Subject: Six-axis robot arm, 10 kg at 2 m

We build cells for arc welding and light handling, and need our own floor-mounted six-axis industrial robot arm. We expect to take 400 a year. It is a middle-priced machine: cost matters, but not ahead of uptime.

The payload is 10 kg, with its centre of gravity up to 120 mm beyond the tool flange and 50 mm off its axis. The nominal reach is 2 m from the first axis to the wrist centre. The arm must turn at least 280° about its column. We need 100°/s from the three main joints, 240°/s from the wrist joints, and a return to any taught point within ±0.1 mm.

The outer arm enters fixtures through openings 280 mm square, so none of its own leads may hang loose there. We need 6 bar air and eight signal cores at the elbow.

Our floor plates have four M16 anchors on 380 × 216 mm. They also have two 10 mm dowels, one 234 mm ahead of the centre and one 234 mm behind it and 105 mm to the left. Tools follow ISO 9409-1-40-4-M6.

The control cabinet is ours and stands apart. It supplies 220 V three-phase for motors rated 7.35 kW together, and has the stop circuit. The arm must unplug at its base.

When power drops, the arm must hold its pose. It must still know its position after four weeks switched off. If control fails at full speed, the three main joints must be stopped mechanically at the ends of their travel. Parts may need replacing afterwards.

The air carries dust and weld spatter. Our cranes limit the arm to 260 kg.

# The design

**What 10 kg at 2 m asks of each joint**

The upper arm is 770 mm. The forearm is 1,055 mm, set 125 mm off the elbow axis, so elbow to wrist is √(1,055² + 125²) = 1,062 mm. With the shoulder 165 mm ahead of the column, reach is 165 + 770 + 1,062 = 1,997 mm. The flange lies 143 mm beyond the wrist centre, so the payload hangs 263 mm from it.

I estimate 34 kg for the upper arm, 26 for the elbow, 16 for the forearm and 5 for the wrist. Stretched out level, the joints need:

- J2: 9.81 × (10×2.10 + 5×1.90 + 16×1.50 + 26×0.78 + 34×0.35) = 850 N m.
- J3: 9.81 × (10×1.33 + 5×1.13 + 16×0.73 + 26×0.01) = 303 N m.
- J4 and J5: about 30 N m each, payload and wrist together.
- J6: 98 N × 0.05 m = 5 N m.
- J1 carries no weight, but about 155 kg m² of inertia.

**Decisions**

1. **A plain serial arm, with the elbow drive at the elbow.** A parallel rod would let that drive sit at the shoulder. The drive weighs about 14 kg, so moving it saves 14 × 9.81 × 0.77 = 106 N m at J2. The rod costs bearings and range, and on the estimated masses J2 carries the load without it or a balancer.

2. **J1 is hollow, with its motor beside the axis.** A motor on the axis would be 266 mm long, but there is only 130 mm under the base's deck, and it would block the leads. So a 2 kW motor stands on the turret. Its 21-tooth pinion drives a 90-tooth gear on a hollow cycloidal reducer of 36.75 to 1, which gives 157.5 in all. The joint delivers 6.4 × 157.5 × 0.8 = 806 N m and reaches 110°/s in 155 × 1.92 / 800 = 0.37 s, rotor inertia aside. A tube of 44 mm bore guards the leads.

3. **J2 and J3 are coaxial cycloidal drives, 121 to 1.** J2 has 3 kW and gives 9.55 × 121 × 0.8 = 924 N m, from a reducer rated 1,078. J3 has 1.2 kW and gives 387 N m, from one rated 412. That smaller reducer could not serve J2.

4. **J4 is a hollow strain-wave unit with a belt.** A coaxial motor would fill the only way into the forearm. The 600 W motor therefore lies above the axis in the elbow, and the wrist leads run through the unit. It gives 63 N m. Its own bearing carries the forearm: about 250 N m at rest, of 580 allowed.

5. **The J5 motor lies across the rear of the fork.** In the elbow it would relieve J3 by only 1.7 × 9.81 × 0.9 = 15 N m, and would need a long shaft among the leads. Here a belt drives an 80 to 1 unit that gives 34 N m. The wrist is 228 mm wide over its covers and 152 mm high. The 150 W J6 motor sits in line inside the wrist body and gives 11 N m.

6. **Iron below, aluminium above.** The base is cast iron and the turret ductile iron, because their weight moves little. Upper arm, elbow, forearm and wrist are A356-T6 castings. At its waist the upper arm is a box 144 × 93 mm with 8 mm walls, a section modulus of about 125 cm³. A run into the J2 stop gives 30 kN × 0.142 m = 4,260 N m, so 34 MPa. Steel rings under the J2 and J3 output screws spread their preload over the aluminium.

7. **Stops to suit the energy.** J2 and J3 have cast lugs that meet polyurethane buffers 1.5° past the range. J1 has one steel bar that bends in a full-speed run and is then renewed. It is cheap, and lets the turret turn ±155°.

8. **One harness, outside at J2 and J3.** Hollow joints there would need offset motors and gears again. A 28 mm conduit crosses both joints in free arches, long enough to twist less than 180° per metre. Beyond the elbow every lead is inside.

**Making 400 a year**

- Sand castings, cored where hollow, for the structure and covers. Die-casting tools would not pay back. Seats and threads are milled, with 3 mm stock and 1.5° draft.
- 42CrMo4 for the J1 gears, hobbed and hardened.
- Turned parts for flanges, shafts, collar and pulleys.
- Laser-cut plate for lids, motor plates, brackets and clamp rings.
- Bought: motors with brakes and absolute encoders, reducers, belts, bearings, seals, buffers and connectors.

**Assembly and service**

1. Bolt the J1 reducer under the turret, set both on the base, and screw up from below.
2. Fit the J1 motor, then the J2 reducer and motor.
3. Bolt on the upper arm through its lid opening.
4. Build the elbow on the bench and bolt it to the upper arm, then add the forearm tube and the wrist, which is also built on the bench.
5. Draw in the harness, connect it and close the covers.
6. Fill each cycloidal reducer on its motor's side; it drains on its output's side. Set the zeros with a 6 mm gauge pin; for J5, take off the wrist cover that hides its hole.

The wrist leads unplug inside the elbow, so the J4 belt can be changed from the rear. Two M12 threads in the turret take eyes for lifting the folded arm.

**Check against the brief**

- Payload: static torque met at every joint but J2. There 850 of 920 N m leaves 8% on estimated masses, so it isn't shown. The masses must be worked out before release; if J2 falls short, it needs a balancer.
- Reach: met as nominal, 1,997 mm.
- Turn about the column: met, 310° for 280°.
- Speed: J1 to J3 met, 110, 146 and 134°/s for 100. J4 to J6 met, 273, 240 and 342°/s for 240. At 240°/s the input of the J5 reducer turns at 3,200 rpm, and the motor is rated near 3,000. The motor's pulley therefore has 36 teeth against the reducer's 32, which brings the motor down to 3,200 × 32 / 36 = 2,844 rpm.
- Return within ±0.1 mm: to be tested. Play in the J1 gears alone gives 0.16 / 90 / 36.75 × 2,000 = 0.1 mm in all, or ±0.05.
- 280 mm opening and no loose leads: met with the wrist straight, 228 × 152 mm, or at most 274 mm across corners.
- Air and signals at the elbow: met, by a 6 mm tube and an eight-pole socket.
- Floor and tool faces: met, with M16 holes on 380 × 216 mm, dowels 234 mm ahead and 234 behind, 105 left, and four M6 on a 40 mm circle.
- Supply: met, 7.35 kW, with two plugs at the base.
- Holding the pose: each motor has a spring-applied brake. J2's must hold 850 / 121 = 7 N m; to be confirmed. Those of J4 and J5 act through their belts, and hold only while the belts do: if one breaks, the wrist can drop. The manual therefore has both belts renewed every two years or 10,000 hours, whichever comes first, and the wrist propped before anyone works under it. The belts' supplier has to confirm that interval, and the buyer whether brakes are needed behind the belts; the model has none.
- Memory: four weeks at 0.6 mA takes 0.4 Ah from the backup cell; its capacity is to be confirmed, and it isn't in the model yet.
- Mechanical stops: fitted on J1 to J3; buffer energies to be tested.
- Dust and spatter: seals and sealed covers fitted; to be tested.
- Mass: met by estimate, 230 of 260 kg.
- Cost: not costed.
- Uptime: not shown; the life of reducers, bearings and harness must be worked out from the buyer's duty cycle.

**Weak spots**

- The J3 peak of 1,020 N m can load the J4 bearing beyond 580 N m, so the buyer's controller must limit acceleration with the arm stretched, which is still to be agreed. The manual has that bearing inspected for play and rough running after any run into the J1, J2 or J3 stop. At J3 that gives 21 kN × 0.115 m = 2,415 N m, mostly through the bearing. Whether it then holds the forearm, or a larger unit is needed, must be worked out.
- The harness arches at J2 and J3 stand up to about 145 mm out from the arm and could snag. They need a guard, which has still to be drawn.
- Reducer moments and drags need checking against the units bought.
- Many inside corners of the castings are sharp, where the foundry will want R 2 or more. Which of them can take it without fouling a seat or a screw head has still to be worked out; the model doesn't have these radii.
- The first forearm tubes and wrist bodies should be sectioned for shrink voids.
- The reducers' diamond pins hold by press fit alone, so the holes for their m6 shanks are reamed to N7; in H7 a pin could sit loose.

design.py (build123d, millimetres) builds the pieces and their assembly, and ends with product, the parts list, where each made piece names the folder of its shop programs. Its other words: bodies: what moves as one, the first standing still; joins: how the copies of a body hold; joints: a tree, each at 0 in the pose drawn; couples: gears, screws, belts and cables; cables: drawn only; order: each copy with the way it comes from, and how far; show: about six seconds of the product at work; stands: false if it is held, hung or bolted down; mounted: what a wall, door or bench holds; in_place: wound, tied or threaded where it sits; yearly: how many are made in a year; spec: the ratings, loads, sizes and flows of such a product; drives: what moves each axis; tools: tool points with their payload; unit: two parts of one bought reducer or screw. Part 1 of 4:

FILE: design.py
"""Six-axis industrial robot arm: 10 kg payload, 2 m reach."""
import functools
import math
from typing import NamedTuple

from build123d import *


# ---------------------------------------------------------------- Axes
SHOULDER_X, SHOULDER_Z = 165, 445  # J2 from the foot of J1
UPPER_ARM = 770  # J2 to J3
ELBOW_OFFSET = 125  # J3 to the forearm's axis
FOREARM = 1055  # J3 to J5, along the forearm
WRIST = 143  # J5 to the tool face
LEAN, RISE, ROLL, BEND = 27.5, 2.2, -6, -28.5
J1_RANGE, J2_RANGE, J3_RANGE = 155, (-140, 65), (-75, 110)  # each way; from upright; from square
ZERO_PIN = 6  # at each joint's zero, a gauge pin passes through one link into the next

# ---------------------------------------------------------------- Shop standards
DRAFT = math.tan(math.radians(1.5))  # on cast walls
# Many inside corners of the castings are drawn sharp, where a foundry would want R 2 or more
STOCK = 3  # cast on where a face is machined
LEAD = 0.5  # lead-in chamfer
BREAK = 0.4  # chamfer on the cut edges that a hand meets
FIT, MILLED_FIT = 0.04, 0.13  # come off a spigot whose seat is turned or bored, or milled
PRESS = 0.02  # interference of dowels and of the bearings' inner rings, on seats that are reamed or ground
FLOAT = 0.3  # between a bearing's sliding outer ring and its shoulder, since the reducer locates the shaft
PITCH = {3: 0.5, 4: 0.7, 5: 0.8, 6: 1, 8: 1.25, 10: 1.5, 12: 1.75}
CLEAR = {3: 3.4, 4: 4.5, 5: 5.5, 6: 6.6, 8: 9, 10: 11, 12: 13.5, 16: 18}
HEAD = {3: (5.5, 2.5), 4: (7, 3), 5: (8.5, 4), 6: (10, 5), 8: (13, 6), 10: (16, 8), 12: (18, 10)}  # ISO 4762: across, key
SINK = {3: 6.5, 4: 8, 5: 10, 6: 11}  # counterbores
KEY = {8: (3, 1.4), 14: (5, 2.3), 19: (6, 2.8), 22: (6, 2.8)}  # DIN 6885 by shaft: width, depth in the hub
END_SCREW = {8: 3, 14: 5, 19: 6, 22: 8}  # DIN 332 thread in a shaft's end


# ---------------------------------------------------------------- Bought units
class Motor(NamedTuple):
    frame: float
    spigot: float
    spigot_h: float
    pcd: float
    screw: int
    flange: float
    shaft: int
    shaft_l: float
    stator_l: float
    brake_l: float
    cap: float
    cap_l: float
    plug: float


class Cycloid(NamedTuple):
    od: float
    flange: float
    pcd: float
    count: int
    screw: int
    spigot: float
    body: float
    out: float
    out_z: float
    out_pcd: float
    out_count: int
    out_screw: int
    bore: float


class Wave(NamedTuple):
    od: float
    flange: float
    pcd: float
    screw: int
    body: float
    depth: float
    out: float
    out_z: float
    out_pcd: float
    out_count: int
    out_screw: int
    end: float
    end_z: float
    end_pcd: float
    end_screw: int
    shaft: float
    bore: float


class Clip(NamedTuple):
    bundle: float
    side: float  # the bundle's axis, from the screw and above the seat
    high: float
    screw: int


J1_MOTOR = Motor(130, 110, 5, 145, 8, 12, 22, 55, 160, 66, 88, 40, 26)
J2_MOTOR = Motor(130, 110, 5, 145, 8, 12, 22, 55, 170, 66, 88, 40, 26)
J3_MOTOR = Motor(80, 70, 3, 90, 6, 8, 19, 35, 128, 42, 66, 26, 13)
J4_MOTOR = Motor(60, 50, 3, 70, 5, 7, 14, 30, 110, 38, 54, 24, 11)
J5_MOTOR = Motor(60, 50, 3, 70, 5, 7, 14, 30, 86, 38, 54, 24, 11)
J6_MOTOR = Motor(40, 30, 2.5, 46, 4, 5, 8, 25, 66, 30, 36, 20, 10)
J1_UNIT = Cycloid(250, 25, 226, 14, 10, 199, 206, 170, 65, 128, 9, 12, 53)  # size 100C
J2_UNIT = Cycloid(244, 22, 222, 12, 12, 182, 200, 176, 53, 140, 12, 12, 0)  # size 110E
J3_UNIT = Cycloid(190, 20, 174, 16, 8, 150, 158, 128, 48, 90, 8, 10, 0)  # size 40E
SPIGOT_H, PROUD, PILOT = 10, 6, 4  # cycloidal units: case spigot, output above the case, its seat's depth
J4_UNIT = Wave(142, 11, 132, 5, 115, 32.5, 97, 25, 72, 12, 5, 54, 39.5, 45, 4, 44, 36)  # size 32, hollow; its own bearing carries the forearm's 250 N m, of 580 allowed
J5_UNIT = Wave(95, 8, 84, 3, 74, 25.5, 62, 19, 46, 8, 4, 34, 31.5, 27.5, 3, 26, 21)  # size 20, hollow
J6_UNIT = Wave(90, 8, 84, 3, 74, 3, 70, 19, 62, 12, 3, 21, 25.5, 0, 3, 50, 8)  # size 20, with its wave generator on the motor's shaft
INPUT_NOSE, INPUT_WAY = -2, 24  # J2 and J3: end of the input gear, and the output's middle bore, which is the grease's way out
WAVE_SCREWS, WAVE_PILOT = 12, 2
GEAR_BEARING, ARM_BEARING = (60, 78, 10), (80, 100, 10)  # 6812 and 6816
J1_SEAL, J2_SEAL, J3_SEAL, J4_SEAL = (50, 72, 8), (40, 62, 7), (30, 47, 7), (100, 120, 12)  # DIN 3760
PIN, SMALL_PIN = (8, 24), (4, 12)  # dowels that clock the links
PIN_LAND, PIN_WAIST = 0.25, 0.8  # diamond head of the pins in the reducers, by diameter: it clocks the link, and gives 0.08 each way toward the pilot that centres it; its m6 shank is pressed into a hole reamed to N7
CORD = 2  # O-rings
RING_WIDE, RING_DEEP = 1.4 * CORD, 0.78 * CORD  # their grooves squeeze them by 22 %
GLAND, GLAND_L, GLAND_NUT = 40, 15, (46, 5)  # split gland, M40 x 1.5; every plug of the harness but the main one passes its hole
HARNESS = 28  # slit conduit round the leads of J3 to J6, the user's lead and the air tube
BIG_CLIP, MID_CLIP, SMALL_CLIP, CLIP_LEGS = Clip(HARNESS, 22, 16.8, 6), Clip(20, 18, 12.8, 6), Clip(10, 13, 7.3, 5), 2  # P-clips
TAG_T, TAG_END, LOCK_T = 1.7, (0, 15.75, 2.4), 0.6  # earth tags: palm, mouth of the barrel, toothed washer
HAN_Y, HAN_Z = 33, 68  # two heavy-duty plugs, one behind the other
HAN_HOLES, HAN_WINDOW = (32, 83), (35, 60)  # cut-out of a size 10B bulkhead housing

# ---------------------------------------------------------------- Base
FOOT_R, FOOT_H, FOOT_BACK, FOOT_FRONT, FOOT_Y, TOE = 210, 20, -255, 228, 135, 248
ANCHORS = (380, 216)  # M16
DRUM_R, DRUM_TOP, FLARE_R, WAIST_Z, BAND_Z = 157, 204, 190, 150, 180
BASE_WALL = 10
BOX_X, BOX_Y, BOX_LOW, BOX_TOP, BOX_STEP = -305, 75, 12, 134, (-200, 124)
BLOCK_X, BLOCK_Y, BLOCK_Z, RIB_X, RIB_Y = 213, 40, 90, 168, 42
BAR, BAR_X, BAR_LOW, BAR_SCREWS = (12.7, 25.4, 103), 159.5, 103, (7, 21)  # J1 stop bar: sizes, floor of its slot, its lower end, its screws from there
DRAIN_ANGLE, DRAIN_Z, DRAIN_R = 220, 139, 47  # J1 grease outlet: its plug in the drum, and its mouth under the carrier
GREASE_PLUG, DRAIN_PLUG = (10, 1, 5), (14, 1.5, 7)  # DIN 906: thread, pitch, key
EARTH_R, EARTH_STUD, AIR_INLET = 47, (-268, 36), (-272, 36)  # earth tag under the deck, earth screw on the box's near wall, air inlet on its far wall
EARTH_SEAT = (12, 1.5)  # spot face under the earth screw, left bare: across, deep
J1_ZERO, ZERO_POST = (0, 165), 176  # gauge holes in the turret's rim and in a post on the drum
BASE_DOWELS = [(234, 0), (-234, 105)]
DECK_LOW = 130  # under the J1 carrier's screws
PANEL_T = 6.35
SHELF_T, SHELF_L, SHELF_SCREWS = 7.94, 65, 12  # carries the clips behind the main sockets
BATTERY_X, BATTERY_Z, BATTERY_CAP = -245, 137, (74, 100, 36)
BOARD, BOARD_POSTS, BOARD_HOLE, POST_H = (56, 62, 1.6), (48, 54), 3.2, 5
CELL_AT, CELL_SCREWS = (0, -10), 16.95  # holder of the size 17335 cell
BOARD_PLUG, LEAD_HOLE = (12, 30), (14, 39)  # mouth of the board's socket, and the way down for its leads

# ---------------------------------------------------------------- Turret and J1 gears
DISC_R, DISC_LOW, DISC_TOP, TIER_R, TIER_TOP, CROWN_R, CROWN_TOP = 171, 208, 232, 158, 266, 108, 300
J1_SEAT = 215  # reducer case
J1_CARRIER = J1_SEAT - J1_UNIT.out_z
MODULE, GEAR_TEETH, PINION_TEETH, BACKLASH = 2, 90, 21, 0.08
GEAR_Z, GEAR_W, GEAR_WEB, GEAR_HUB, GEAR_PCD, GEAR_PILOT = 261, 18, 10, 23, 80, 62
PINION_L, PINION_W, PINION_NECK, PINION_SLEEVE, PINION_WASHER = 50, 20, 34, 12, 5
J1_ANGLE, J1_PAD, RIDGE_Z = 252, 316, 324  # the motor's place round the axis, its seat, the ridge behind it
J1_X, J1_Y = (MODULE * (GEAR_TEETH + PINION_TEETH) / 2 * f(math.radians(J1_ANGLE)) for f in (math.cos, math.sin))
GUARD_D, GUARD_BORE, GUARD_FLANGE, GUARD_T, GUARD_PCD = 50, 44.45, 76, 6, 64
GUARD_TOP, BUSH = 332, (58, 7, 5)  # the tube's mouth, and the nylon bush on it: across, socket, lip
GUARD_SEAL_Z, PINION_SEAL_Z = 305, 300  # floors of the seal bores
BOSS_R, BOSS_NEAR, BOSS_RIM = 132, -35, 18  # shoulder boss
J2_PAD, J2_SEAT, J2_SEAL_Y = -5, 80, 17  # motor's seat, reducer's seat, floor of the seal bore
WEB_T = 16
RIM_LUG_X, RIM_LUG_Z, FILLER = 57, 219, (-27, 273)
TOOLING = (60, 150, 205, 315)  # holes in the rim for the mill's fixture
STOP, STOP_X, STOP_SCREWS = (11, 44, 30), -165.5, 26  # J1 stop block under the rim: thickness, length of its tongue, height; place; screw spacing
STOP_SLOT, STOP_AT = 8, 166  # depth of the slot that takes its thrust, and the turn at which it meets the bar
STOP_PAD = 8  # from the block's screws to the outside of the cast pad that holds their threads
EYES, EYE_BOSS, EYE_STOCK = [(SHOULDER_X, 590), (-30, 468)], 16, 10  # seats for two M12 lifting eyes, above and either side of the folded robot's centre of gravity
POST_AT, POST_L = (73, -95), 35  # standoff under the clip of the J1 and J2 leads
CLIP_AT, CLIP_Z = (-72, 118), 298  # seat of the harness bracket
BRACKET_SCREWS, BRACKET_TIP, CLIP_WAY = [(0, -14), (0, 3)], (-14, 112), 30

# ---------------------------------------------------------------- Upper arm (x along it, z toward the elbow housing)
SHOULDER_R, KNUCKLE_R = 126, 90
ARM_EDGE = [(0, 0, SHOULDER_R), (470, -1208, -1150), (UPPER_ARM, 0, KNUCKLE_R), (750, 12, 88), (260, 3081, -3000), (118, 135, -52)]
ARM_SEAT = -(J2_SEAT + J2_UNIT.out_z)
ARM_NEAR, ARM_FAR, ARM_ROUND = -134, -227, 16
ARM_WALL, ARM_FLANGE, ARM_LID = 8, 20, -230
ARM_HUBS = [(0, J2_UNIT, 90, 107), (UPPER_ARM, J3_UNIT, 61, 76)]  # x, reducer, radius of the opening and of its lid
CLAMP_W, CLAMP_T = (26, 22), 7.94  # steel rings that spread the output screws' preload over the casting
ARM_GATE = 1 - SHOULDER_R  # the gate is milled off here
LID_T, EAR_BACK = 4.76, 5  # the lids; how far the ears for the gauge pins reach past the parting
HARNESS_Y, ARM_CLIPS, EARTH_AT, PAD_R = 10, (310, 490), (350, 44), 11  # the harness lies on the far face: its line, its clips, the earth tag, their bare pads
ARCHES = (365, 345)  # it crosses J2 and J3 in free arches of this height, each over 600 long


# ---------------------------------------------------------------- Hard stops of J2 and J3
class Stop(NamedTuple):
    """A lug with radial flanks on the upper arm, and the two buffered dogs that it meets square."""
    x: float  # the hub
    angle: float  # the lug: its middle, half its width in degrees, from, to
    half: float
    near: float
    far: float
    travel: tuple
    r: float  # the buffers: their circle, their level, across, long
    z: float
    d: float
    h: float
    wedge: float  # degrees from the buffer's face to the dog's heel
    zero: tuple  # radius and angle of the gauge hole in one dog


# Squeezed to half, and with the brake, the buffers take the 390 J and 95 J of a run at full speed with 30 kN and 21 kN
J2_STOP = Stop(0, 7, 16, 124, 182, J2_RANGE, 142, -111, 35, 40, 37, (148, 201))
J3_STOP = Stop(UPPER_ARM, 162, 16, 97, 152, (-J3_RANGE[1], -J3_RANGE[0]), 115, -115, 30, 15, 38, (112, 2))
OVERRUN, LUG_TOP, DOG_TIP, STUD_L = 1.5, -88, -131, 14  # degrees from a range's end to the buffer; the ends of lugs and dogs; the buffers' M8 studs


# ---------------------------------------------------------------- Elbow (x along the forearm, z toward the motor cap)
ELBOW_R, ELBOW_FRONT, ELBOW_TOP, ELBOW_BACK, ELBOW_CORNER = 105, 116, 247, -105, 45
ELBOW_NEAR, ELBOW_FAR, ELBOW_WALL = 84, -82, 9
ELBOW_EDGE = [(0, 0, ELBOW_R), (ELBOW_FRONT - 15, 62, 15), (ELBOW_FRONT - ELBOW_CORNER, ELBOW_TOP - ELBOW_CORNER, ELBOW_CORNER), (-140, ELBOW_TOP - 15, 15), (-140, 32, 15)]
J3_SEAT, J3_PAD, J3_SEAL_Z, J3_CHAMBER = ARM_SEAT + J3_UNIT.out_z, -20, -36, 62
J3_SCREWS_AT = 15  # turn of the reducer case: its screws lie either side of the grease way
CAP_SEAT, CAP_H, CAP_WALL = 87, 103, 5
CAP_FOOT = [(0, 0, 99), (99, 66, 12), (80, 90, 12)]
CAP_CROWN = [(0, 0, 64), (72, 28, 9), (44, 49, 9)]
CAP_SCREWS = [(80, 88), (92, 26), (72, -50), (-8, -87), (-86, -14), (-36, 80)]
CAP_GRIP = 20
HATCH_Y, HATCH_Z = (36, 237), 66  # rear opening
REAR_H, REAR_Y, REAR_Z, REAR_GRIP = 28, (-22, 244), 81, 8
REAR_SCREWS = [(y, s * 73.5) for y in (15, 95, 187) for s in (-1, 1)]
NOSE_R, NOSE_X = 80, 146
J4_SEAT, J4_PAD, J4_CENTRES = 135, 60, 72.2
SOCKET_AT, AIR_AT, SPARE_AT = (-66, 153), (-39, 156), (76, 207)
GLAND_AT = (-25, 162)
FIN_X, CONNECTOR = 20, (20, 12, 32)  # the wrist leads unplug here to let the J4 belt off: thread, its length, the plug's reach

# ---------------------------------------------------------------- Collar and forearm
COLLAR_R, COLLAR_T, COLLAR_END, COLLAR_PCD = 67, 10, 197, 151
J4_SEAL_X, J4_ZERO_X = 163, 187
SHAFT_BORE, SHAFT_WALL, SHAFT_T = 82, 10, 10
SLEEVE = (34, 30, 50, 3, 42, 100)  # J4 guard tube: outside, bore, flange, its thickness, screw circle, length
TUBE_X, FORK_X = 208, 775  # the tube's two joint faces, from J3
TUBE_L = FORK_X - TUBE_X
TUBE_R, TUBE_WALL = (56, 50), 6
TUBE_FLANGE, TUBE_PCD, TUBE_PILOT = (8, 10), (123, 117), (106, 94)
TUBE_BOSSES = [(174, 62), (475, 63)]  # along the tube, height above its axis

# ---------------------------------------------------------------- Wrist (x forward from J5, z along J5)
FORK_R, FORK_Z, FORK_GAP, FORK_BRIDGE, NECK_R = 76, 88, 62, -104, 65
FORK_BACK = FORK_X - FOREARM
POCKET_R, POCKET_Z, CHEEK_R, CHEEK_Z = 62, 69, 57, 47
J5_CENTRES, J5_PAD, J5_OUT = 157.5, 71, 43
J5_SEAT = J5_OUT + J5_UNIT.out_z - J5_UNIT.flange
STUB_SEAT, STUB_D, STUB_BORE, STUB_PCD, STUB_L = -55, 58, 48, 69, 24
LEAD_CLIP_AT, LEAD_LOOP = (-107, -42), 44  # the J6 leads' clip in the cable pocket, and their slack loop round the stub shaft
NECK_FIN, NECK_CLIP_AT = -228, (22, -8)  # fin in the neck for the J5 leads' clip
J5_ZERO, ZERO_PAD = (68.5, 0), 59.5  # gauge holes in the far cheek, under its cover, and in a pad on the wrist body
OVAL_R, OVAL_CROWN, OVAL_H, OVAL_WALL, OVAL_GRIP, OVAL_SCREW_R = 73.5, 65, 26, 5, 6, 68.5
HUB_R, HUB_Z, HUB_IN, BARREL_R, BARREL_X = 61, 45, 35, 59, 97
J6_PAD, J6_SEAT, J6_BODY, J6_PCD, J6_SCREWS_AT = 80, 109, 92, 105, 15
RING_R, RING_L = 52, 16
TOOL_R, J6_ZERO = 50, (0, 46)  # the gauge pin lies in a notch of the flange's rim
TOOL_PCD, TOOL_SPIGOT, TOOL_RECESS, TOOL_STEP, TOOL_DOWEL = 40, 50, 25, 6, 6  # ISO 9409-1-40-4-M6: spigot h8, recess and dowel H7

# ---------------------------------------------------------------- Belt stages
BELT_PITCH, BELT_W, BELT_LAND, BELT_BACK = 5, 9, 0.57, 1.2  # HTD 5M
PULLEY_TEETH, J4_TEETH, J5_MOTOR_TEETH = 32, 40, 36  # the pulleys of J4's motor and of J5; that of J4; that of J5's motor, which so stays below 3,000 rpm
PULLEY_RIM, PULLEY_W, PULLEY_RIM_T, PULLEY_HUB = {PULLEY_TEETH: 55, J4_TEETH: 68, J5_MOTOR_TEETH: 61.5}, 11, 1.5, 26
GROOVE_W, GROOVE_DEPTH = 3.175, 2.2
PULLEY_END = 30.5  # outer face of a motor's pulley, from the motor's flange
KEEPER_T = 2.66
PLATE, PLATE_T, PLATE_SLOTS, SLOT_WAY = (70, 104), 6.35, (40, 88), (-5, 2)  # a motor slides 5 in to take its belt on, and 2 out
JACK, JACK_X, JACK_HOLES, JACK_Z = (10, 34, 9), -108, 22, 4  # tension block: sizes, place, screw spacing, height of the jack screw


# ================================================================ Outlines, sections and holes
def circle_of(pcd, count, start=0, at=(0, 0)):
    return [(at[0] + pcd / 2 * math.cos(a), at[1] + pcd / 2 * math.sin(a)) for k in range(count) for a in [math.radians(start + 360 * k / count)]]


def output_screws(u):
    """The screws in a reducer's output; its dowel lies between two of them, on +x."""
    return circle_of(u.out_pcd, u.out_count, 180 / u.out_count)


def corners(w, h, at=(0, 0)):
    return [(at[0] + sx * w / 2, at[1] + sy * h / 2) for sx, sy in ((-1, -1), (1, -1), (1, 1), (-1, 1))]


def oblong(x0, x1, y0, y1, r):
    """The corner discs of a rounded rectangle."""
    return [(x0 + r, y0 + r, r), (x1 - r, y0 + r, r), (x1 - r, y1 - r, r), (x0 + r, y1 - r, r)]


def grown(discs, by):
    return [(x, y, r + by) for x, y, r in discs]


def turned(discs, angle, at=(0, 0)):
    c, s = math.cos(math.radians(angle)), math.sin(math.radians(angle))
    return [(at[0] + x * c - y * s, at[1] + x * s + y * c, r) for x, y, r in discs]


def arcs(discs):
    """Start, middle and end of each arc of a band laid anticlockwise round discs (x, y, r); a negative r is a hollow."""
    ways = [math.atan2(b[1] - a[1], b[0] - a[0]) - math.acos((a[2] - b[2]) / math.dist(a[:2], b[:2])) for a, b in zip(discs, discs[1:] + discs[:1])]
    out = []
    for k, (x, y, r) in enumerate(discs):
        sweep = (ways[k] - ways[k - 1]) % math.tau - (math.tau if r < 0 else 0)
        out.append([(x + r * math.cos(a), y + r * math.sin(a)) for a in (ways[k - 1], ways[k - 1] + sweep / 2, ways[k])])
    return out


def outline(discs, z=0, plane=Plane.XY):
    """The face inside that band."""
    if len(discs) == 1:
        return plane * Face(Wire.make_circle(discs[0][2], Plane((*discs[0][:2], z))))
    bends = [[(*p, z) for p in bend] for bend in arcs(discs)]
    return plane * Face(Wire([e for a, b in zip(bends, bends[1:] + bends[:1]) for e in (Edge.make_three_point_arc(*a), Edge.make_line(a[2], b[0]))]))


def tapered(levels, plane=Plane.XY, rounds=(0, 0)):
    """A solid through levels (z, discs), with its first and last edge rounded."""
    solid = Solid.make_loft([outline(discs, z, plane).outer_wire() for z, discs in levels], ruled=True)
    for (z, _), r in zip((levels[0], levels[-1]), rounds):
        if r:
            solid = solid.fillet(r, [e for e in solid.edges() if all(abs(plane.to_local_coords(e @ t).Z - z) < 1e-4 for t in (0, 0.5))])
    return solid


def drafted(discs, z0, z1, parting=None, plane=Plane.XY, rounds=(0, 0), slope=DRAFT):
    """A cast prism from z0 to z1 that is widest at the parting (z0 if none is given)."""
    heights = [z0, z1] if parting is None else [z0, parting, z1]
    return tapered([(z, grown(discs, -slope * abs(z - heights[-2]))) for z in heights], plane, rounds)


def eased(points):
    """A polygon's corners, with those that carry a third number chamfered by it."""
    out = []
    for before, p, after in zip(points[-1:] + points[:-1], points, points[1:] + points[:1]):
        out += [tuple(p[i] + (q[i] - p[i]) * p[2] / math.dist(p[:2], q[:2]) for i in (0, 1)) for q in (before, after)] if len(p) > 2 else [p]
    return out


def section(points, plane=Plane.XY):
    """Half a section (radius, height), to revolve about the plane's normal."""
    return plane * Face(Wire.make_polygon([(r, 0, z) for r, z in eased(points)]))


def round_body(points, plane=Plane.XY):
    return Solid.revolve(section(points, plane), 360, Axis(plane.origin, plane.z_dir))


def seat(plane, steps, lead=LEAD):
    """The room of a stepped bore (diameter, depth) under a face, with a lead-in."""
    points, top = [(0, STOCK), (steps[0][0] / 2 + lead, STOCK), (steps[0][0] / 2 + lead, 0)], -lead
    for d, depth in steps:
        points, top = points + [(d / 2, top), (d / 2, -depth)], -depth
    return round_body(points + [(0, top)], plane)


def facing(way, at, centre=(0, 0)):
    """A plane that looks along +X, -Z and so on, at that coordinate. Its x and y are the other two axes in order; y turns round where the hand demands it."""
    k = "XYZ".index(way[1])
    origin, normal = list(centre), [0, 0, 0]
    origin.insert(k, at)
    normal[k] = 1 if way[0] == "+" else -1
    return Plane(origin, x_dir=(0, 1, 0) if k == 0 else (1, 0, 0), z_dir=normal)


class Holes(NamedTuple):
    """A pattern of holes under a face; tapped if it has a pitch."""
    face: Plane
    points: list
    d: float
    depth: float
    pitch: float = 0
    through: bool = False
    sink: tuple = ()  # counterbore: diameter, how far it reaches above the face
    on: float = 0  # depth of a drill that runs on into a chamber or a cross hole
    reamed: bool = False

    @property
    def core(self):
        return round(self.d - self.pitch + 0.01, 1) if self.pitch else self.d

    @property
    def drilled(self):
        return self.on or self.depth + (0 if self.through else 3 * self.pitch)

    def places(self, lift=0):
        return [self.face.location * Pos(x, y, lift) for x, y in self.points]


def tapped(face, points, m, depth, through=False, pitch=0, on=0):
    return Holes(face, points, m, depth, pitch or PITCH[m], through, on=on)


def clear(face, points, m, depth, sunk=0):
    return Holes(face, points, CLEAR[m], depth, 0, True, (SINK[m], sunk) if sunk else ())


def doweled(face, pcd, d, depth, angle=0):
    return Holes(face, circle_of(pcd, 1, angle), d, depth, through=True, reamed=True)


def gauged(face, at, depth, through=False):
    return Holes(face, [at], ZERO_PIN, depth, through=through, reamed=True)


def drill(*patterns):
    """Cuts the patterns into the part that is being built."""
    tools = []
    for h in patterns:
        r, core, top = h.d / 2, h.core / 2, h.sink[1] if h.sink else 1.5
        mouth = [(0, top), (h.sink[0] / 2, top), (h.sink[0] / 2, 0), (r, 0)] if h.sink else [(0, top), (r, top)]
        under = [(core, -h.depth), (core, -h.drilled)] if h.drilled > h.depth else []
        tool = round_body(mouth + [(r, -h.depth)] + under + [(0, -h.drilled - (0 if h.through else 0.6 * core))])
        tools += [tool.moved(place) for place in h.places()]
    add(tools, mode=Mode.SUBTRACT)


def shave(face, discs, height=2 * STOCK):
    """Takes the stock off a cast pad."""
    extrude(outline(discs, 0, face), height, dir=face.z_dir, mode=Mode.SUBTRACT)


def keyway(shaft, z0, z1):
    width, depth = KEY[shaft]
    return Solid.make_box(shaft / 2 + depth, width, z1 - z0, Plane((0, -width / 2, z0)))


def polar(r, angle, at=(0, 0)):
    return circle_of(2 * r, 1, angle, at)[0]


def lug(stop, back=0):
    """A lug's corner discs at the buffers' level."""
    slope, r = math.radians(stop.half), 3
    discs = [(u, s * (u * math.tan(slope) - r / math.cos(slope)), r) for u, s in ((stop.near + r, -1), (stop.far - back - r, -1), (stop.far - back - r, 1), (stop.near + r, 1))]
    return turned(discs, stop.angle, (stop.x, 0))


def meeting(stop, side):
    """The angle at which the lug's flank meets a buffer; side 1 is the anticlockwise one."""
    return 90 + stop.travel[side > 0] + stop.angle + side * (stop.half + OVERRUN)


def dog(stop, side, root, at=(0, 0), plane=Plane.XY):
    """A cast wedge behind a buffer."""
    r, inner, outer = 4, stop.near + 8, stop.r + stop.d / 2 - 7
    discs = [(math.sqrt(inner**2 - (stop.h + r)**2), stop.h + r), (outer, stop.h + r), (outer - 6, stop.h + 20), polar(inner, stop.wedge)]
    discs = turned([(x, side * y, r) for x, y in discs[::side]], meeting(stop, side), at)
    return drafted(grown(discs, DRAFT * (root - stop.z)), root, DOG_TIP, plane=plane)


def buffer_hole(stop, side, at=(0, 0), plane=Plane.XY):
    flank = Plane((stop.r, side * stop.h, stop.z), x_dir=(1, 0, 0), z_dir=(0, -side, -DRAFT))
    return tapped(Plane(plane.location * Pos(*at) * Rot(0, 0, meeting(stop, side)) * flank.location), ORIGIN, 8, STUD_L + 2)


ORIGIN = [(0, 0)]
SIDE = Plane.XZ  # x forward, y up, z toward the motors' side
ALONG_X = Plane.YZ

# ================================================================ Base
BATTERY_FOOT = oblong(-BATTERY_CAP[0] / 2, BATTERY_CAP[0] / 2, -BATTERY_CAP[1] / 2, BATTERY_CAP[1] / 2, 12)
BATTERY_SCREWS, BATTERY_GRIP = [(0, s * (BATTERY_CAP[1] / 2 - 8)) for s in (-1, 1)], 8
BATTERY_FACE = facing("+Z", BATTERY_Z, (BATTERY_X, 0))
PANEL_Z = (BOX_LOW + BOX_TOP) / 2
PANEL_FACE = facing("-X", BOX_X, (0, PANEL_Z))
PANEL_SCREWS = [(s * (BOX_Y - 11), z) for s in (-1, 1) for z in (-50, 0, 50)]
PANEL_WINDOW = oblong(-55, 55, -50, 50, 8)
DECK_FACE = facing("-Z", DECK_LOW)
DECK_R = J1_UNIT.out_pcd / 2 + 16
CARRIER_FACE = facing("+Z", J1_CARRIER + PILOT)
RING_STEPS = [(GUARD_D + 2 * RING_WIDE, RING_DEEP)]  # for the O-ring that keeps grease from passing the guard tube
BAR_FACE, BAR_PLAY = facing("+X", BAR_X, (0, BAR_LOW)), 0.1
BAR_WAY = oblong(-BAR[1] / 2 - BAR_PLAY, BAR[1] / 2 + BAR_PLAY, -8, WAIST_Z - BAR_LOW + 16, 7)
DRAIN_FACE = Plane((*polar(DRUM_R + 3, DRAIN_ANGLE), DRAIN_Z), z_dir=(*polar(1, DRAIN_ANGLE), 0))


def box_wall(side, at):
    """The drafted near (-1) or far (1) wall of the connector box."""
    return Plane((at[0], side * (BOX_Y - DRAFT * (at[1] - BOX_LOW)), at[1]), x_dir=(1, 0, 0), z_dir=(0, side, DRAFT))


BASE_HOLES = {
    "anchors": clear(facing("+Z", FOOT_H), corners(*ANCHORS), 16, FOOT_H),
    "dowels": Holes(facing("+Z", FOOT_H), BASE_DOWELS, 10, FOOT_H, through=True, reamed=True),
    "pin": doweled(DECK_FACE, J1_UNIT.out_pcd, PIN[0] - PRESS, J1_CARRIER - DECK_LOW, 180),
    "carrier": clear(DECK_FACE, circle_of(J1_UNIT.out_pcd, J1_UNIT.out_count), J1_UNIT.out_screw, J1_CARRIER - DECK_LOW),
    "guard": tapped(DECK_FACE, circle_of(GUARD_PCD, 4, 45), 4, 10),
    "panel": tapped(PANEL_FACE, PANEL_SCREWS, 5, 10),
    "cap": tapped(BATTERY_FACE, BATTERY_SCREWS, 4, 13, True),
    "board": tapped(BATTERY_FACE, corners(*BOARD_POSTS), 3, 13, True),
    "lead": Holes(BATTERY_FACE, [LEAD_HOLE], 10, 13, through=True),
    "bar": tapped(BAR_FACE, [(0, z) for z in BAR_SCREWS], 6, 14, True),
    "J1 drain": tapped(DRAIN_FACE, ORIGIN, DRAIN_PLUG[0], 12, pitch=DRAIN_PLUG[1], on=DRUM_R + 3 - DRAIN_R),
    "grease way": Holes(facing("+Z", J1_CARRIER), [polar(DRAIN_R, DRAIN_ANGLE)], 8, J1_CARRIER - DRAIN_Z, on=J1_CARRIER - DRAIN_Z),
    "earth": tapped(DECK_FACE, [(-EARTH_R, 0)], 5, 9),
    "earth stud": tapped(facing("-Y", box_wall(-1, EARTH_STUD).origin.Y + EARTH_SEAT[1], EARTH_STUD), ORIGIN, 5, BASE_WALL + 1, True)._replace(sink=(EARTH_SEAT[0], EARTH_SEAT[1] + 0.5)),
    "air": tapped(box_wall(1, AIR_INLET), ORIGIN, 10, BASE_WALL + 2, True, 1),
    "zero": gauged(facing("+Z", ZERO_POST), J1_ZERO, 12),
}


@functools.cache
def base_body():
    """The casting's outside, with its stock."""
    box = drafted(oblong(BOX_X - 30, -DRUM_R + 30, -BOX_Y, BOX_Y, 14), BOX_LOW, BOX_TOP, rounds=(0, 8)).split(Plane((BOX_X - 2, 0, BOX_TOP), z_dir=(1, 0, -DRAFT)))
    ramp, low = BOX_STEP[0] - 6, BOX_STEP[1] - 9  # the connector box steps down toward the drum
    box -= Solid.extrude(SIDE.offset(-BOX_Y - 1) * Face(Wire.make_polygon([(ramp, BOX_TOP), (ramp + 26, low), (0, low), (0, BOX_TOP + 1), (ramp, BOX_TOP + 1)])), (0, -2 * BOX_Y - 2, 0))
    with BuildPart() as body:
        add(drafted([(0, 0, FOOT_R)], -STOCK, FOOT_H - 1, BOX_LOW, rounds=(0, 3)))
        add(drafted(oblong(FOOT_BACK, FOOT_FRONT, -FOOT_Y, FOOT_Y, 14), -STOCK, FOOT_H, BOX_LOW, rounds=(0, 3)))
        add(drafted(oblong(FOOT_R - 20, TOE, -18, 18, 10), -STOCK, FOOT_H, BOX_LOW, rounds=(0, 3)))  # toe for the locating dowel
        with BuildSketch(Plane.XZ):  # flared drum, with the well for the reducer
            with BuildLine():
                Polyline((DRUM_R + 2.5, WAIST_Z), (DRUM_R + 1.5, WAIST_Z + 1), (DRUM_R + 0.9, BAND_Z), (DRUM_R, BAND_Z + 1), (DRUM_R - 0.6, DRUM_TOP), (DRUM_R - 11, DRUM_TOP),
                         (DRUM_R - 13, J1_CARRIER + 4), (DRUM_R - 19, J1_CARRIER - 2), (J1_UNIT.out / 2 + 16, J1_CARRIER - 2), (J1_UNIT.out / 2 + 10, J1_CARRIER + PILOT + STOCK),
                         (0, J1_CARRIER + PILOT + STOCK), (0, BOX_LOW), (FLARE_R + 4, BOX_LOW))
                ThreePointArc((FLARE_R + 4, BOX_LOW), (DRUM_R + 13, 80), (DRUM_R + 2.5, WAIST_Z))
            make_face()
        revolve(axis=Axis.Z)
        add(box)
        add(drafted(oblong(BOX_STEP[0] - 40, -DRUM_R + 30, 0.3 - BOX_Y, BOX_Y - 0.3, 14), BOX_LOW + 1, BOX_STEP[1], rounds=(0, 8)))
        add(drafted(turned(grown(BATTERY_FOOT, 2), 0, (BATTERY_X, 0)), BOX_TOP - 2, BATTERY_Z + STOCK))
        add(drafted(oblong(DRUM_R - 5, BLOCK_X, -BLOCK_Y, BLOCK_Y, 10), BOX_LOW + 1, BLOCK_Z, rounds=(0, 5)))  # front block
        add(drafted(oblong(DRUM_R - 14, RIB_X, -RIB_Y, RIB_Y, 5), WAIST_Z + 3, FOOT_H + 2, slope=-DRAFT))  # rib that holds the stop bar
        add(drafted([(0, DRUM_R - 4, 9), (*J1_ZERO, 8)], ZERO_POST, FOOT_H + 2, slope=-DRAFT))
    return body.part


@functools.cache
def base_room():
    with BuildPart() as room:
        revolve(section([(0, -STOCK), (FLARE_R - BASE_WALL - 2, -STOCK), (FLARE_R - BASE_WALL - 3, FOOT_H), (DRUM_R + 2, 80), (DRUM_R - 8, DECK_LOW + 4, 8), (DECK_R + 7, DECK_LOW + 4),
                         (DECK_R, DECK_LOW - STOCK), (0, DECK_LOW - STOCK)]), Axis.Z)
        for top, end in ((BOX_TOP, BOX_STEP[0] - BASE_WALL), (BOX_STEP[1], -DRUM_R + 38)):
            extrude(outline(oblong(-BOX_Y + BASE_WALL + 2, BOX_Y - BASE_WALL - 2, BOX_LOW + BASE_WALL, top - BASE_WALL, 6), BOX_X + 16, ALONG_X), end - BOX_X - 16, dir=(1, 0, 0))
        extrude(outline(turned(oblong(DECK_R - 6, DRUM_R + 5, -10, 10, 4), DRAIN_ANGLE), DECK_LOW - STOCK), 10, mode=Mode.SUBTRACT)  # rib round the grease way
        extrude(outline(oblong(BAR_X - 13, BAR_X + 10, -20, 20, 6), BAR_LOW - 16), 50, mode=Mode.SUBTRACT)  # behind the stop bar's slot
        extrude(outline(PANEL_WINDOW, 8, PANEL_FACE), 26, dir=(1, 0, 0))
    return room.part


def make_base():
    with BuildPart() as base:
        add(base_body())
        add(base_room(), mode=Mode.SUBTRACT)
        split(bisect_by=Plane.XY)
        split(bisect_by=ALONG_X.offset(BOX_X))
        shave(BATTERY_FACE, grown(BATTERY_FOOT, 4))
        shave(CARRIER_FACE, [(0, 0, J1_UNIT.out / 2 + 16)])
        shave(DECK_FACE, [(0, 0, DECK_R + 7)])
        add(seat(CARRIER_FACE, [(J1_UNIT.out, PILOT), (GUARD_D, J1_CARRIER + PILOT - DECK_LOW)]), mode=Mode.SUBTRACT)
        shave(DECK_FACE.offset(-RING_DEEP), [(0, 0, RING_STEPS[0][0] / 2)])
        shave(BAR_FACE, BAR_WAY, 12)
        drill(*BASE_HOLES.values())
    return base.part


BAR_HOLES = {"fixing": clear(facing("+Z", BAR[0] - 6.5), BASE_HOLES["bar"].points, 6, BAR[0] - 6.5, 7)}


def make_stop_bar():
    """The J1 stop: it holds the drive's peak torque, takes a run at full speed (280 J) by bending 18 degrees at 21 kN, and is then renewed."""
    with BuildPart() as bar:
        with BuildSketch():
            Rectangle(BAR[1], BAR[2], align=(Align.CENTER, Align.MIN))
        extrude(amount=BAR[0])
        drill(*BAR_HOLES.values())
    return bar.part


PANEL_EDGE = oblong(-BOX_Y + 4, BOX_Y - 4, BOX_LOW + 3 - PANEL_Z, BOX_TOP - 3 - PANEL_Z, 8)
HAN_AT = [(s * HAN_Y, PANEL_Z - HAN_Z) for s in (-1, 1)]
HAN_CUTS = [oblong(x - HAN_WINDOW[0] / 2, x + HAN_WINDOW[0] / 2, y - HAN_WINDOW[1] / 2, y + HAN_WINDOW[1] / 2, 3) for x, y in HAN_AT]
SHELF_Z = HAN_Z - BIG_CLIP.high - SHELF_T
PANEL_HOLES = {
    "fixing": clear(facing("+Z", PANEL_T), PANEL_SCREWS, 5, PANEL_T),
    "sockets": tapped(facing("+Z", PANEL_T), [p for at in HAN_AT for p in corners(*HAN_HOLES, at)], 4, PANEL_T, True),
    "earth": tapped(facing("+Z", PANEL_T), [(0, -42)], 5, PANEL_T, True),
    "shelf": clear(facing("+Z", PANEL_T), circle_of(SHELF_SCREWS, 2, 0, (0, PANEL_Z - SHELF_Z - SHELF_T / 2)), 4, PANEL_T),
}
SHELF_EDGE = [(1, -10, 1), (SHELF_L, MID_CLIP.side - HAN_Y, 10), (SHELF_L, HAN_Y - BIG_CLIP.side, 10), (1, 10, 1)]
SHELF_HOLES = {
    "fixing": tapped(facing("-X", 0, (0, SHELF_T / 2)), circle_of(SHELF_SCREWS, 2), 4, 8),
    "clips": tapped(facing("+Z", SHELF_T), [disc[:2] for disc in SHELF_EDGE[1:3]], 6, SHELF_T, True),
}


def make_connector_plate():
    with BuildPart() as plate:
        extrude(outline(PANEL_EDGE), PANEL_T)
        for cut in HAN_CUTS:
            extrude(outline(cut), PANEL_T, mode=Mode.SUBTRACT)
        drill(*PANEL_HOLES.values())
    return plate.part


def make_clip_shelf():
    with BuildPart() as shelf:
        extrude(outline(SHELF_EDGE), SHELF_T)
        drill(*SHELF_HOLES.values())
    return shelf.part


def make_battery_board():
    with BuildPart() as board:
        with BuildSketch():
            Rectangle(*BOARD[:2])
            with Locations(*corners(*BOARD_POSTS), *circle_of(CELL_SCREWS, 2, 0, CELL_AT)):
                Circle(BOARD_HOLE / 2, mode=Mode.SUBTRACT)
        extrude(amount=BOARD[2])
    return board.part


# ================================================================ Cast covers (the seat is z = 0)
class Cover(NamedTuple):
    outside: list  # levels (z, discs) from the seat up
    inside: list
    edge: float
    screws: Holes
    boss: float = 0
    notch: float = 0  # width of the scallops that the screws' heads lie in


def oval(r):
    return [(-J5_CENTRES, 0, r), (0, 0, r)]


def rear_edge(y0, y1, inset, r):
    return oblong(y0 + inset, y1 - inset, -REAR_Z + inset, REAR_Z - inset, r)


OVAL_SCREWS = [(-k * J5_CENTRES / 3, s * OVAL_SCREW_R) for k in range(4) for s in (-1, 1)]
OVAL_SCREWS += [p for at, start in (((0, 0), -25), ((-J5_CENTRES, 0), 155)) for a in (start, start + 50) for p in circle_of(2 * OVAL_SCREW_R, 1, a, at)]
BATTERY_COVER = Cover([(0, BATTERY_FOOT), (BATTERY_CAP[2], grown(BATTERY_FOOT, -2.5))], [(0, grown(BATTERY_FOOT, -4.5)), (BATTERY_CAP[2] - 4, grown(BATTERY_FOOT, -6.5))], 6,
                      clear(facing("+Z", BATTERY_GRIP), BATTERY_SCREWS, 4, BATTERY_GRIP, BATTERY_CAP[2]), 7)
MOTOR_COVER = Cover([(0, CAP_FOOT), (6, grown(CAP_FOOT, -0.3)), (CAP_H, CAP_CROWN)], [(0, grown(CAP_FOOT, -CAP_WALL - 2)), (CAP_H - CAP_WALL, grown(CAP_CROWN, 1 - CAP_WALL))], 3,
                    clear(facing("+Z", CAP_GRIP), CAP_SCREWS, 5, CAP_GRIP), 10, 12.7)
REAR_COVER = Cover([(0, rear_edge(*REAR_Y, 0, 12)), (REAR_H, rear_edge(REAR_Y[0] + 36, REAR_Y[1] - 6, 2, 11))],
                   [(0, rear_edge(REAR_Y[0] + 4, REAR_Y[1], 5.5, 8)), (REAR_H - 5, rear_edge(REAR_Y[0] + 34, REAR_Y[1] - 5, 7, 7))], 5,
                   clear(facing("+Z", REAR_GRIP), REAR_SCREWS, 5, REAR_GRIP), 10, 12.7)
OVAL_COVER = Cover([(0, oval(OVAL_R)), (OVAL_GRIP - 1, oval(OVAL_R - 0.2)), (OVAL_H, oval(OVAL_CROWN))], [(0, oval(POCKET_R)), (OVAL_H - OVAL_WALL, oval(OVAL_CROWN - OVAL_WALL - 1))], 5,
                   clear(facing("+Z", OVAL_GRIP), OVAL_SCREWS, 4, OVAL_GRIP), 0, 9.525)


def cover_body(cover):
    """The casting's outside, with stock on its rim."""
    return tapered([(-STOCK, grown(cover.outside[0][1], -0.1)), *cover.outside], rounds=(0, cover.edge))


def cover_room(cover):
    """Its hollow, which leaves a boss for each screw."""
    with BuildPart() as room:
        add(tapered([(-STOCK, grown(cover.inside[0][1], 0.2)), *cover.inside], rounds=(0, 3)))
        if cover.boss:
            add([drafted([(x, y, cover.boss)], -STOCK - 1, cover.inside[-1][0] + 1, slope=-DRAFT) for x, y in cover.screws.points], mode=Mode.SUBTRACT)
    return room.part


def notches(cover):
    """Each scallop runs from its screw square out of the rim."""
    rim = outline(cover.outside[0][1]).outer_wire()
    return [(p, tuple(rim.closest_points((*p, 0))[0])[:2]) for p in cover.screws.points] if cover.notch else []


def finished(cover):
    with BuildPart() as tray:
        add(cover_body(cover))
        add(cover_room(cover), mode=Mode.SUBTRACT)
        split(bisect_by=Plane.XY)
        for screw, rim in notches(cover):
            shave(cover.screws.face, [(*screw, cover.notch / 2), (*rim, cover.notch / 2)], cover.outside[-1][0])
        drill(cover.screws)
    return tray.part


def make_battery_cap():
    return finished(BATTERY_COVER)


def make_motor_cap():
    return finished(MOTOR_COVER)


def make_rear_cover():
    return finished(REAR_COVER)


def make_wrist_cover():
    return finished(OVAL_COVER)


# ================================================================ Turret
SHOULDER = (SHOULDER_X, SHOULDER_Z)
EAR_EDGE = [(*SHOULDER, BOSS_R), (82, 285, 20), (138, 272, 22)]
J1_CASE_FACE, J1_MOTOR_FACE = facing("-Z", J1_SEAT), facing("+Z", J1_PAD, (J1_X, J1_Y))
J2_CASE_FACE, J2_MOTOR_FACE = facing("+Y", J2_SEAT, SHOULDER), facing("-Y", J2_PAD, SHOULDER)
J1_PAD_EDGE = oblong(-80, 130, -80, J1_MOTOR.frame / 2 + 3, 1)
J2_PAD_R, J2_CASE_R = J2_MOTOR.pcd / 2 + 15, J2_UNIT.od / 2
BEARING_Z = GEAR_Z + GEAR_HUB
BEARING_FACE = facing("-Z", BEARING_Z)
J1_CASE_STEPS = [(J1_UNIT.spigot, 31)]
GUARD_STEPS = [(GEAR_BEARING[1], GEAR_BEARING[2] + FLOAT), (J1_SEAL[1], GUARD_SEAL_Z - BEARING_Z), (GUARD_D + 4, RIDGE_Z - BEARING_Z + 1)]
J1_MOTOR_STEPS = [(J1_MOTOR.spigot, J1_MOTOR.spigot_h + 1), (J1_SEAL[1], J1_PAD - PINION_SEAL_Z), (J1_SEAL[0] + 4, 30)]
J2_MOTOR_STEPS = [(J2_MOTOR.spigot, J2_MOTOR.spigot_h + 1), (J2_SEAL[1], J2_SEAL_Y - J2_PAD), (J2_SEAL[0] + 4, 28)]
J2_CASE_STEPS = [(J2_UNIT.spigot, 34)]
PLUG_FACE = facing("+Z", SHOULDER_Z + BOSS_R + 4, (SHOULDER_X, 62))
CLIP_FACE, STOP_FACE = facing("+Z", CLIP_Z, CLIP_AT), facing("-Z", DISC_LOW + STOP_SLOT, (STOP_X, 0))
EYE_FACES = [facing("+Z", z, (x, 0)) for x, z in EYES]
STOP_WAY = oblong(-32, 32, -STOP[1] / 2, STOP[1] / 2, 10)
TURRET_HOLES = {
    "J1 case": tapped(J1_CASE_FACE, circle_of(J1_UNIT.pcd, J1_UNIT.count), J1_UNIT.screw, 19),
    "J1 motor": tapped(J1_MOTOR_FACE, circle_of(J1_MOTOR.pcd, 4, 45), J1_MOTOR.screw, 16),
    "J2 case": tapped(J2_CASE_FACE, circle_of(J2_UNIT.pcd, J2_UNIT.count, 15), J2_UNIT.screw, 21),
    "J2 motor": tapped(J2_MOTOR_FACE, circle_of(J2_MOTOR.pcd, 4, 45), J2_MOTOR.screw, 16),
    **{f"lugs {way}": tapped(facing(way, s * (DISC_R - 2)), [(t * RIM_LUG_X, -s * RIM_LUG_Z) for t in (-1, 1)], 8, 14) for way, s in (("-Y", -1), ("+Y", 1))},
    **{f"eye {k}": tapped(face, ORIGIN, 12, 22) for k, face in enumerate(EYE_FACES)},
    "J1 fill": tapped(facing("-Y", -DISC_R - 3, FILLER), ORIGIN, 10, 12, pitch=1, on=40),
    "J2 vent": tapped(PLUG_FACE, ORIGIN, 10, 12, pitch=1, on=48),
    "J2 fill": tapped(J2_MOTOR_FACE.offset(-2), [(0, -J2_PAD_R - 15)], 10, 19, True, 1),
    "tooling": clear(facing("+Z", DISC_TOP), [p for a in TOOLING for p in circle_of(2 * DISC_R - 12, 1, a)], 6, DISC_TOP - DISC_LOW + 1),
    "stop": tapped(STOP_FACE, circle_of(STOP_SCREWS, 2, 90), 6, 12),
    "clip": tapped(CLIP_FACE, BRACKET_SCREWS, 6, 12),
    "post": tapped(facing("+Z", J1_PAD), [POST_AT], 6, 12),
    "J1 zero": gauged(facing("+Z", DISC_TOP), J1_ZERO, DISC_TOP - DISC_LOW + 1, True),
    "J2 zero": gauged(facing("+Y", -DOG_TIP, SHOULDER), polar(J2_STOP.zero[0], -J2_STOP.zero[1]), 10),
    "rear buffer": buffer_hole(J2_STOP, 1, SHOULDER, SIDE),
    "front buffer": buffer_hole(J2_STOP, -1, SHOULDER, SIDE),
}

@functools.cache
def turret_body():
    """The casting's outside, with its stock; it parts at y = 0."""
    back = [(0, 0, 46), (-88, 0, 20)]
    pad = [(J1_X - 54, J1_Y - 54, 14), (J1_X + 54, J1_Y - 54, 14), *back]
    with BuildPart() as ridge:  # carries the J1 motor
        add(tapered([(DISC_TOP + 6, [(J1_X - 30, J1_Y - 20, 14), (J1_X + 30, J1_Y - 32, 14), *back]), (CROWN_TOP - 6, pad), (RIDGE_Z + 2, pad)]))
        for s in (-1, 1):
            split(bisect_by=Plane((0, 0, RIDGE_Z), z_dir=(0, s * DRAFT, -1)))
    with BuildPart() as ear:
        add(drafted(EAR_EDGE, -J2_SEAT + STOCK, -BOSS_NEAR, 0, SIDE, rounds=(4, 5)))
        add(drafted([(*SHOULDER, BOSS_R - BOSS_RIM), (100, 322, 14), (150, 308, 14)], -BOSS_NEAR + 1, -J2_PAD - 2, plane=SIDE, rounds=(0, 5), slope=0.08), mode=Mode.SUBTRACT)
        add(drafted([(*SHOULDER, J2_PAD_R)], -J2_PAD - 3, -J2_PAD + STOCK, plane=SIDE, slope=0.3))
        add(drafted([(*SHOULDER, J2_CASE_R + 0.6)], -J2_SEAT + STOCK + 1, -J2_SEAT - STOCK, plane=SIDE))
    with BuildPart() as web:  # braces the boss, and arches over the harness
        add(drafted([(-122, 275, 12), (70, 275, 12), (SHOULDER_X - 50, SHOULDER_Z + 62, 62), (-112, 356, 14)], -WEB_T / 2, WEB_T / 2, 0, SIDE, slope=0.1))
        add(drafted([(-14, 368, 40), (-30, RIDGE_Z - 2, 14), (30, RIDGE_Z - 2, 14)], -WEB_T, WEB_T, 0, SIDE, slope=-0.1), mode=Mode.SUBTRACT)
    with BuildPart() as body:
        revolve(section([(0, DISC_LOW - STOCK - 7), (DISC_R, DISC_LOW - STOCK), (DISC_R, DISC_TOP - 5, 3), (TIER_R + 2, DISC_TOP + 2), (TIER_R - 1, TIER_TOP, 4), (CROWN_R, CROWN_TOP, 5), (0, CROWN_TOP + 6)]), Axis.Z)
        add(ridge.part)
        add(ear.part)
        add(web.part)
        add([dog(J2_STOP, side, 0, SHOULDER, SIDE) for side in (-1, 1)])
        add([drafted(oblong(s * RIM_LUG_X - 22, s * RIM_LUG_X + 22, DISC_LOW - 1, DISC_TOP - 1, 8), t * 130, t * (DISC_R - 2), plane=SIDE) for s in (-1, 1) for t in (-1, 1)])
        add([drafted(oblong(x - EYE_BOSS, x + EYE_BOSS, z - 34, z + STOCK, 4), -EYE_BOSS + 2, EYE_BOSS - 2, 0, SIDE) for x, z in EYES])
        add(drafted(oblong(POST_AT[0] - 12, POST_AT[0] + 12, TIER_TOP + 8, J1_PAD + STOCK, 3), 2, 12 - POST_AT[1], plane=SIDE))  # rib for the standoff
        add(drafted(oblong(STOP_X - STOP_PAD, 8 - TIER_R, DISC_LOW + STOP_SLOT / 2, DISC_TOP + 4, 3), -STOP_SCREWS / 2 - 7, STOP_SCREWS / 2 + 7, 0, SIDE))  # over the stop block's screws
        add(drafted([(*FILLER, 16)], 110, DISC_R + 3, plane=SIDE))  # grease bosses
        add(drafted([(SHOULDER_X, SHOULDER_Z + BOSS_R - 5, 14)], -J2_SEAT + 5, 10, 0, SIDE))
        add(drafted(oblong(CLIP_AT[0] - 14, CLIP_AT[0] + 14, TIER_TOP - 12, CLIP_Z + 6, 5), -2, -CLIP_AT[1] - 22, plane=SIDE))  # rib for the harness clip
    return body.part


@functools.cache
def turret_room():
    """The J1 gear chamber."""
    bore, seat_r = J1_UNIT.spigot / 2 - STOCK, J1_UNIT.od / 2 + 2
    with BuildPart() as room:
        revolve(section([(0, DISC_LOW - 12), (TIER_R - 7, DISC_LOW - 12), (TIER_R - 8, J1_SEAT + 3, 3), (seat_r + 3, J1_SEAT + 3), (seat_r, J1_SEAT - STOCK), (bore, J1_SEAT - STOCK),
                         (bore, J1_SEAT + 29), (TIER_R - 16, J1_SEAT + 30, 4), (TIER_R - 16, TIER_TOP - 7), (CROWN_R - 5, CROWN_TOP - 12), (55, CROWN_TOP - 10), (50, BEARING_Z - STOCK), (0, BEARING_Z - STOCK)]), Axis.Z)
        add(tapered([(J1_SEAT + 32, [(J1_X, J1_Y, 30)]), (CROWN_TOP - 8, [(J1_X, J1_Y, 44)])], rounds=(0, 4)))
    return room.part


@functools.cache
def shoulder_room():
    """The J2 gear chamber."""
    bore, wide = J2_UNIT.spigot / 2 - STOCK, BOSS_R - 17
    return round_body([(0, STOCK + 1), (bore, STOCK + 1), (bore, -31), (wide, -33, 5), (wide, -64, 5), (J2_PAD_R, -64), (J2_PAD_R - 6, -59), (0, -59)], J2_CASE_FACE)


def make_turret():
    with BuildPart() as turret:
        add(turret_body())
        add([turret_room(), shoulder_room()], mode=Mode.SUBTRACT)
        split(bisect_by=Plane.XY.offset(DISC_LOW))
        shave(J1_CASE_FACE, [(0, 0, J1_UNIT.od / 2 + 6)])
        shave(BEARING_FACE, [(0, 0, 56)], STOCK + 1)
        shave(J1_MOTOR_FACE, J1_PAD_EDGE, RIDGE_Z - J1_PAD)
        shave(J2_CASE_FACE, [(0, 0, J2_CASE_R + 1.5)])
        shave(J2_MOTOR_FACE, [(0, 0, J2_PAD_R + 2)])
        shave(PLUG_FACE, [(0, 0, 12)])
        shave(CLIP_FACE, [(0, 0, 30)], 8)
        for face in EYE_FACES:
            shave(face, [(0, 0, EYE_BOSS + 7)], EYE_STOCK)
        shave(STOP_FACE, STOP_WAY, STOP_SLOT + 1)
        for face, steps in ((J1_CASE_FACE, J1_CASE_STEPS), (BEARING_FACE, GUARD_STEPS), (J1_MOTOR_FACE, J1_MOTOR_STEPS), (J2_CASE_FACE, J2_CASE_STEPS), (J2_MOTOR_FACE, J2_MOTOR_STEPS)):
            add(seat(face, steps), mode=Mode.SUBTRACT)
        drill(*TURRET_HOLES.values())
    return turret.part


def stop_flank(x):
    """Half the block's length at x from its middle: each end lies flat on the bar when they meet."""
    turn = math.radians(180 - STOP_AT)
    return ((-STOP_X - x) * math.sin(turn) - BAR[1] / 2 - 1) / math.cos(turn)


STOP_EDGE = [(x, s * stop_flank(x), 1) for t, s in ((-1, -1), (1, -1), (1, 1), (-1, 1)) for x in [t * (STOP[0] / 2 - 1)]]
STOP_TONGUE = oblong(-STOP[0], STOP[0], (MILLED_FIT - STOP[1]) / 2, (STOP[1] - MILLED_FIT) / 2, 1)
STOP_HOLES = {"fixing": clear(facing("+Z", STOP[2]), TURRET_HOLES["stop"].points, 6, STOP[2])}


def make_stop_block():
    with BuildPart() as block:
        extrude(outline(STOP_EDGE), STOP[2])
        with BuildSketch():
            Rectangle(2 * STOP[0], 2 * STOP[1])
            add(outline(STOP_TONGUE), mode=Mode.SUBTRACT)
        extrude(amount=STOP_SLOT + 0.5, mode=Mode.SUBTRACT)
        drill(*STOP_HOLES.values())
    return block.part


BRACKET_EDGE = [(*BRACKET_SCREWS[0], 12), (*BRACKET_TIP, 16)]
BRACKET_HOLES = {"fixing": clear(facing("+Z", PANEL_T), BRACKET_SCREWS, 6, PANEL_T), "clip": tapped(facing("+Z", PANEL_T), [BRACKET_TIP], 6, PANEL_T, True)}


def make_harness_bracket():
    with BuildPart() as bracket:
        extrude(outline(BRACKET_EDGE), PANEL_T)
        drill(*BRACKET_HOLES.values())
    return bracket.part


# ================================================================ J1 gears and guard tube
def teeth(count, z=0):
    """An involute wheel of 20 degrees, with a tooth on +x."""
    pitch = MODULE * count / 2
    base, root, tip = pitch * math.cos(math.radians(20)), pitch - 1.25 * MODULE, pitch + MODULE
    involute = lambda r: math.tan(math.acos(base / r)) - math.acos(base / r)
    half = lambda r: (math.pi * MODULE / 2 - BACKLASH) / (2 * pitch) + involute(pitch) - involute(max(r, base))
    at = lambda r, a: (r * math.cos(a), r * math.sin(a), z)
    low, step, edges = max(root, base), math.tau / count, []
    radii = (low, low + 0.4 * (tip - low), tip)
    for k in range(count):
        up, down = [at(r, k * step - half(r)) for r in radii], [at(r, k * step + half(r)) for r in radii[::-1]]
        gap = [at(root, k * step + half(low)), at(root, (k + 0.5) * step), at(root, (k + 1) * step - half(low))]
        edges += [Edge.make_three_point_arc(*p) for p in (up, (up[2], at(tip, k * step), down[0]), down, gap)]
        if low > root:
            edges += [Edge.make_line(down[2], gap[0]), Edge.make_line(gap[2], at(low, (k + 1) * step - half(low)))]
    return Face(Wire(edges))


def cut_teeth(count, width):
    blank = Face(Wire.make_circle(MODULE * (count / 2 + 2)))
    extrude(Face(blank.outer_wire(), [teeth(count).outer_wire()]), width, dir=(0, 0, 1), mode=Mode.SUBTRACT)


GEAR_R, PINION_R = MODULE * (GEAR_TEETH / 2 + 1), MODULE * (PINION_TEETH / 2 + 1)
GEAR_L = GEAR_HUB + GEAR_BEARING[2]
GEAR_JOURNAL = GEAR_BEARING[0] + PRESS
GEAR_SECTION = [(GEAR_PILOT / 2, 0, LEAD), (GEAR_R, 0), (GEAR_R, GEAR_W), (GEAR_BEARING[0] / 2 + 3, GEAR_W), (GEAR_BEARING[0] / 2 + 3, GEAR_HUB, LEAD), (GEAR_JOURNAL / 2, GEAR_HUB),
                (GEAR_JOURNAL / 2, GEAR_L, LEAD), (J1_UNIT.bore / 2, GEAR_L, LEAD), (J1_UNIT.bore / 2, PILOT), (GEAR_PILOT / 2, PILOT)]
GEAR_HOLES = {"fixing": clear(facing("+Z", GEAR_WEB), circle_of(GEAR_PCD, 6), 5, GEAR_WEB, GEAR_W - GEAR_WEB + 0.5)}
PINION_SECTION = [(J1_MOTOR.shaft / 2, 0, LEAD), (PINION_R, 0), (PINION_R, PINION_W), (PINION_NECK / 2, PINION_W), (PINION_NECK / 2, PINION_L - PINION_SLEEVE),
                  (J1_SEAL[0] / 2, PINION_L - PINION_SLEEVE, 1), (J1_SEAL[0] / 2, PINION_L, LEAD), (J1_MOTOR.shaft / 2, PINION_L, LEAD)]
GUARD_L = GUARD_TOP - DECK_LOW
GUARD_SECTION = [(GUARD_BORE / 2, -GUARD_T, 1), (GUARD_FLANGE / 2, -GUARD_T, LEAD), (GUARD_FLANGE / 2, 0, LEAD), ((GUARD_D - FIT) / 2, 0), ((GUARD_D - FIT) / 2, GUARD_L, 1), (GUARD_BORE / 2, GUARD_L, LEAD)]
GUARD_HOLES = {"fixing": clear(facing("-Z", -GUARD_T), BASE_HOLES["guard"].points, 4, GUARD_T)}


def lathed(profile, holes={}):
    with BuildPart() as part:
        revolve(section(profile), Axis.Z)
        if holes:
            drill(*holes.values())
    return part.part


def make_centre_gear():
    with BuildPart() as gear:
        revolve(section(GEAR_SECTION), Axis.Z)
        cut_teeth(GEAR_TEETH, GEAR_W)
        drill(*GEAR_HOLES.values())
    return gear.part


def make_pinion():
    with BuildPart() as pinion:
        revolve(section(PINION_SECTION), Axis.Z)
        cut_teeth(PINION_TEETH, PINION_W)
        add(keyway(J1_MOTOR.shaft, 0, PINION_L), mode=Mode.SUBTRACT)
    return pinion.part


def make_j1_guard_tube():
    return lathed(GUARD_SECTION, GUARD_HOLES)
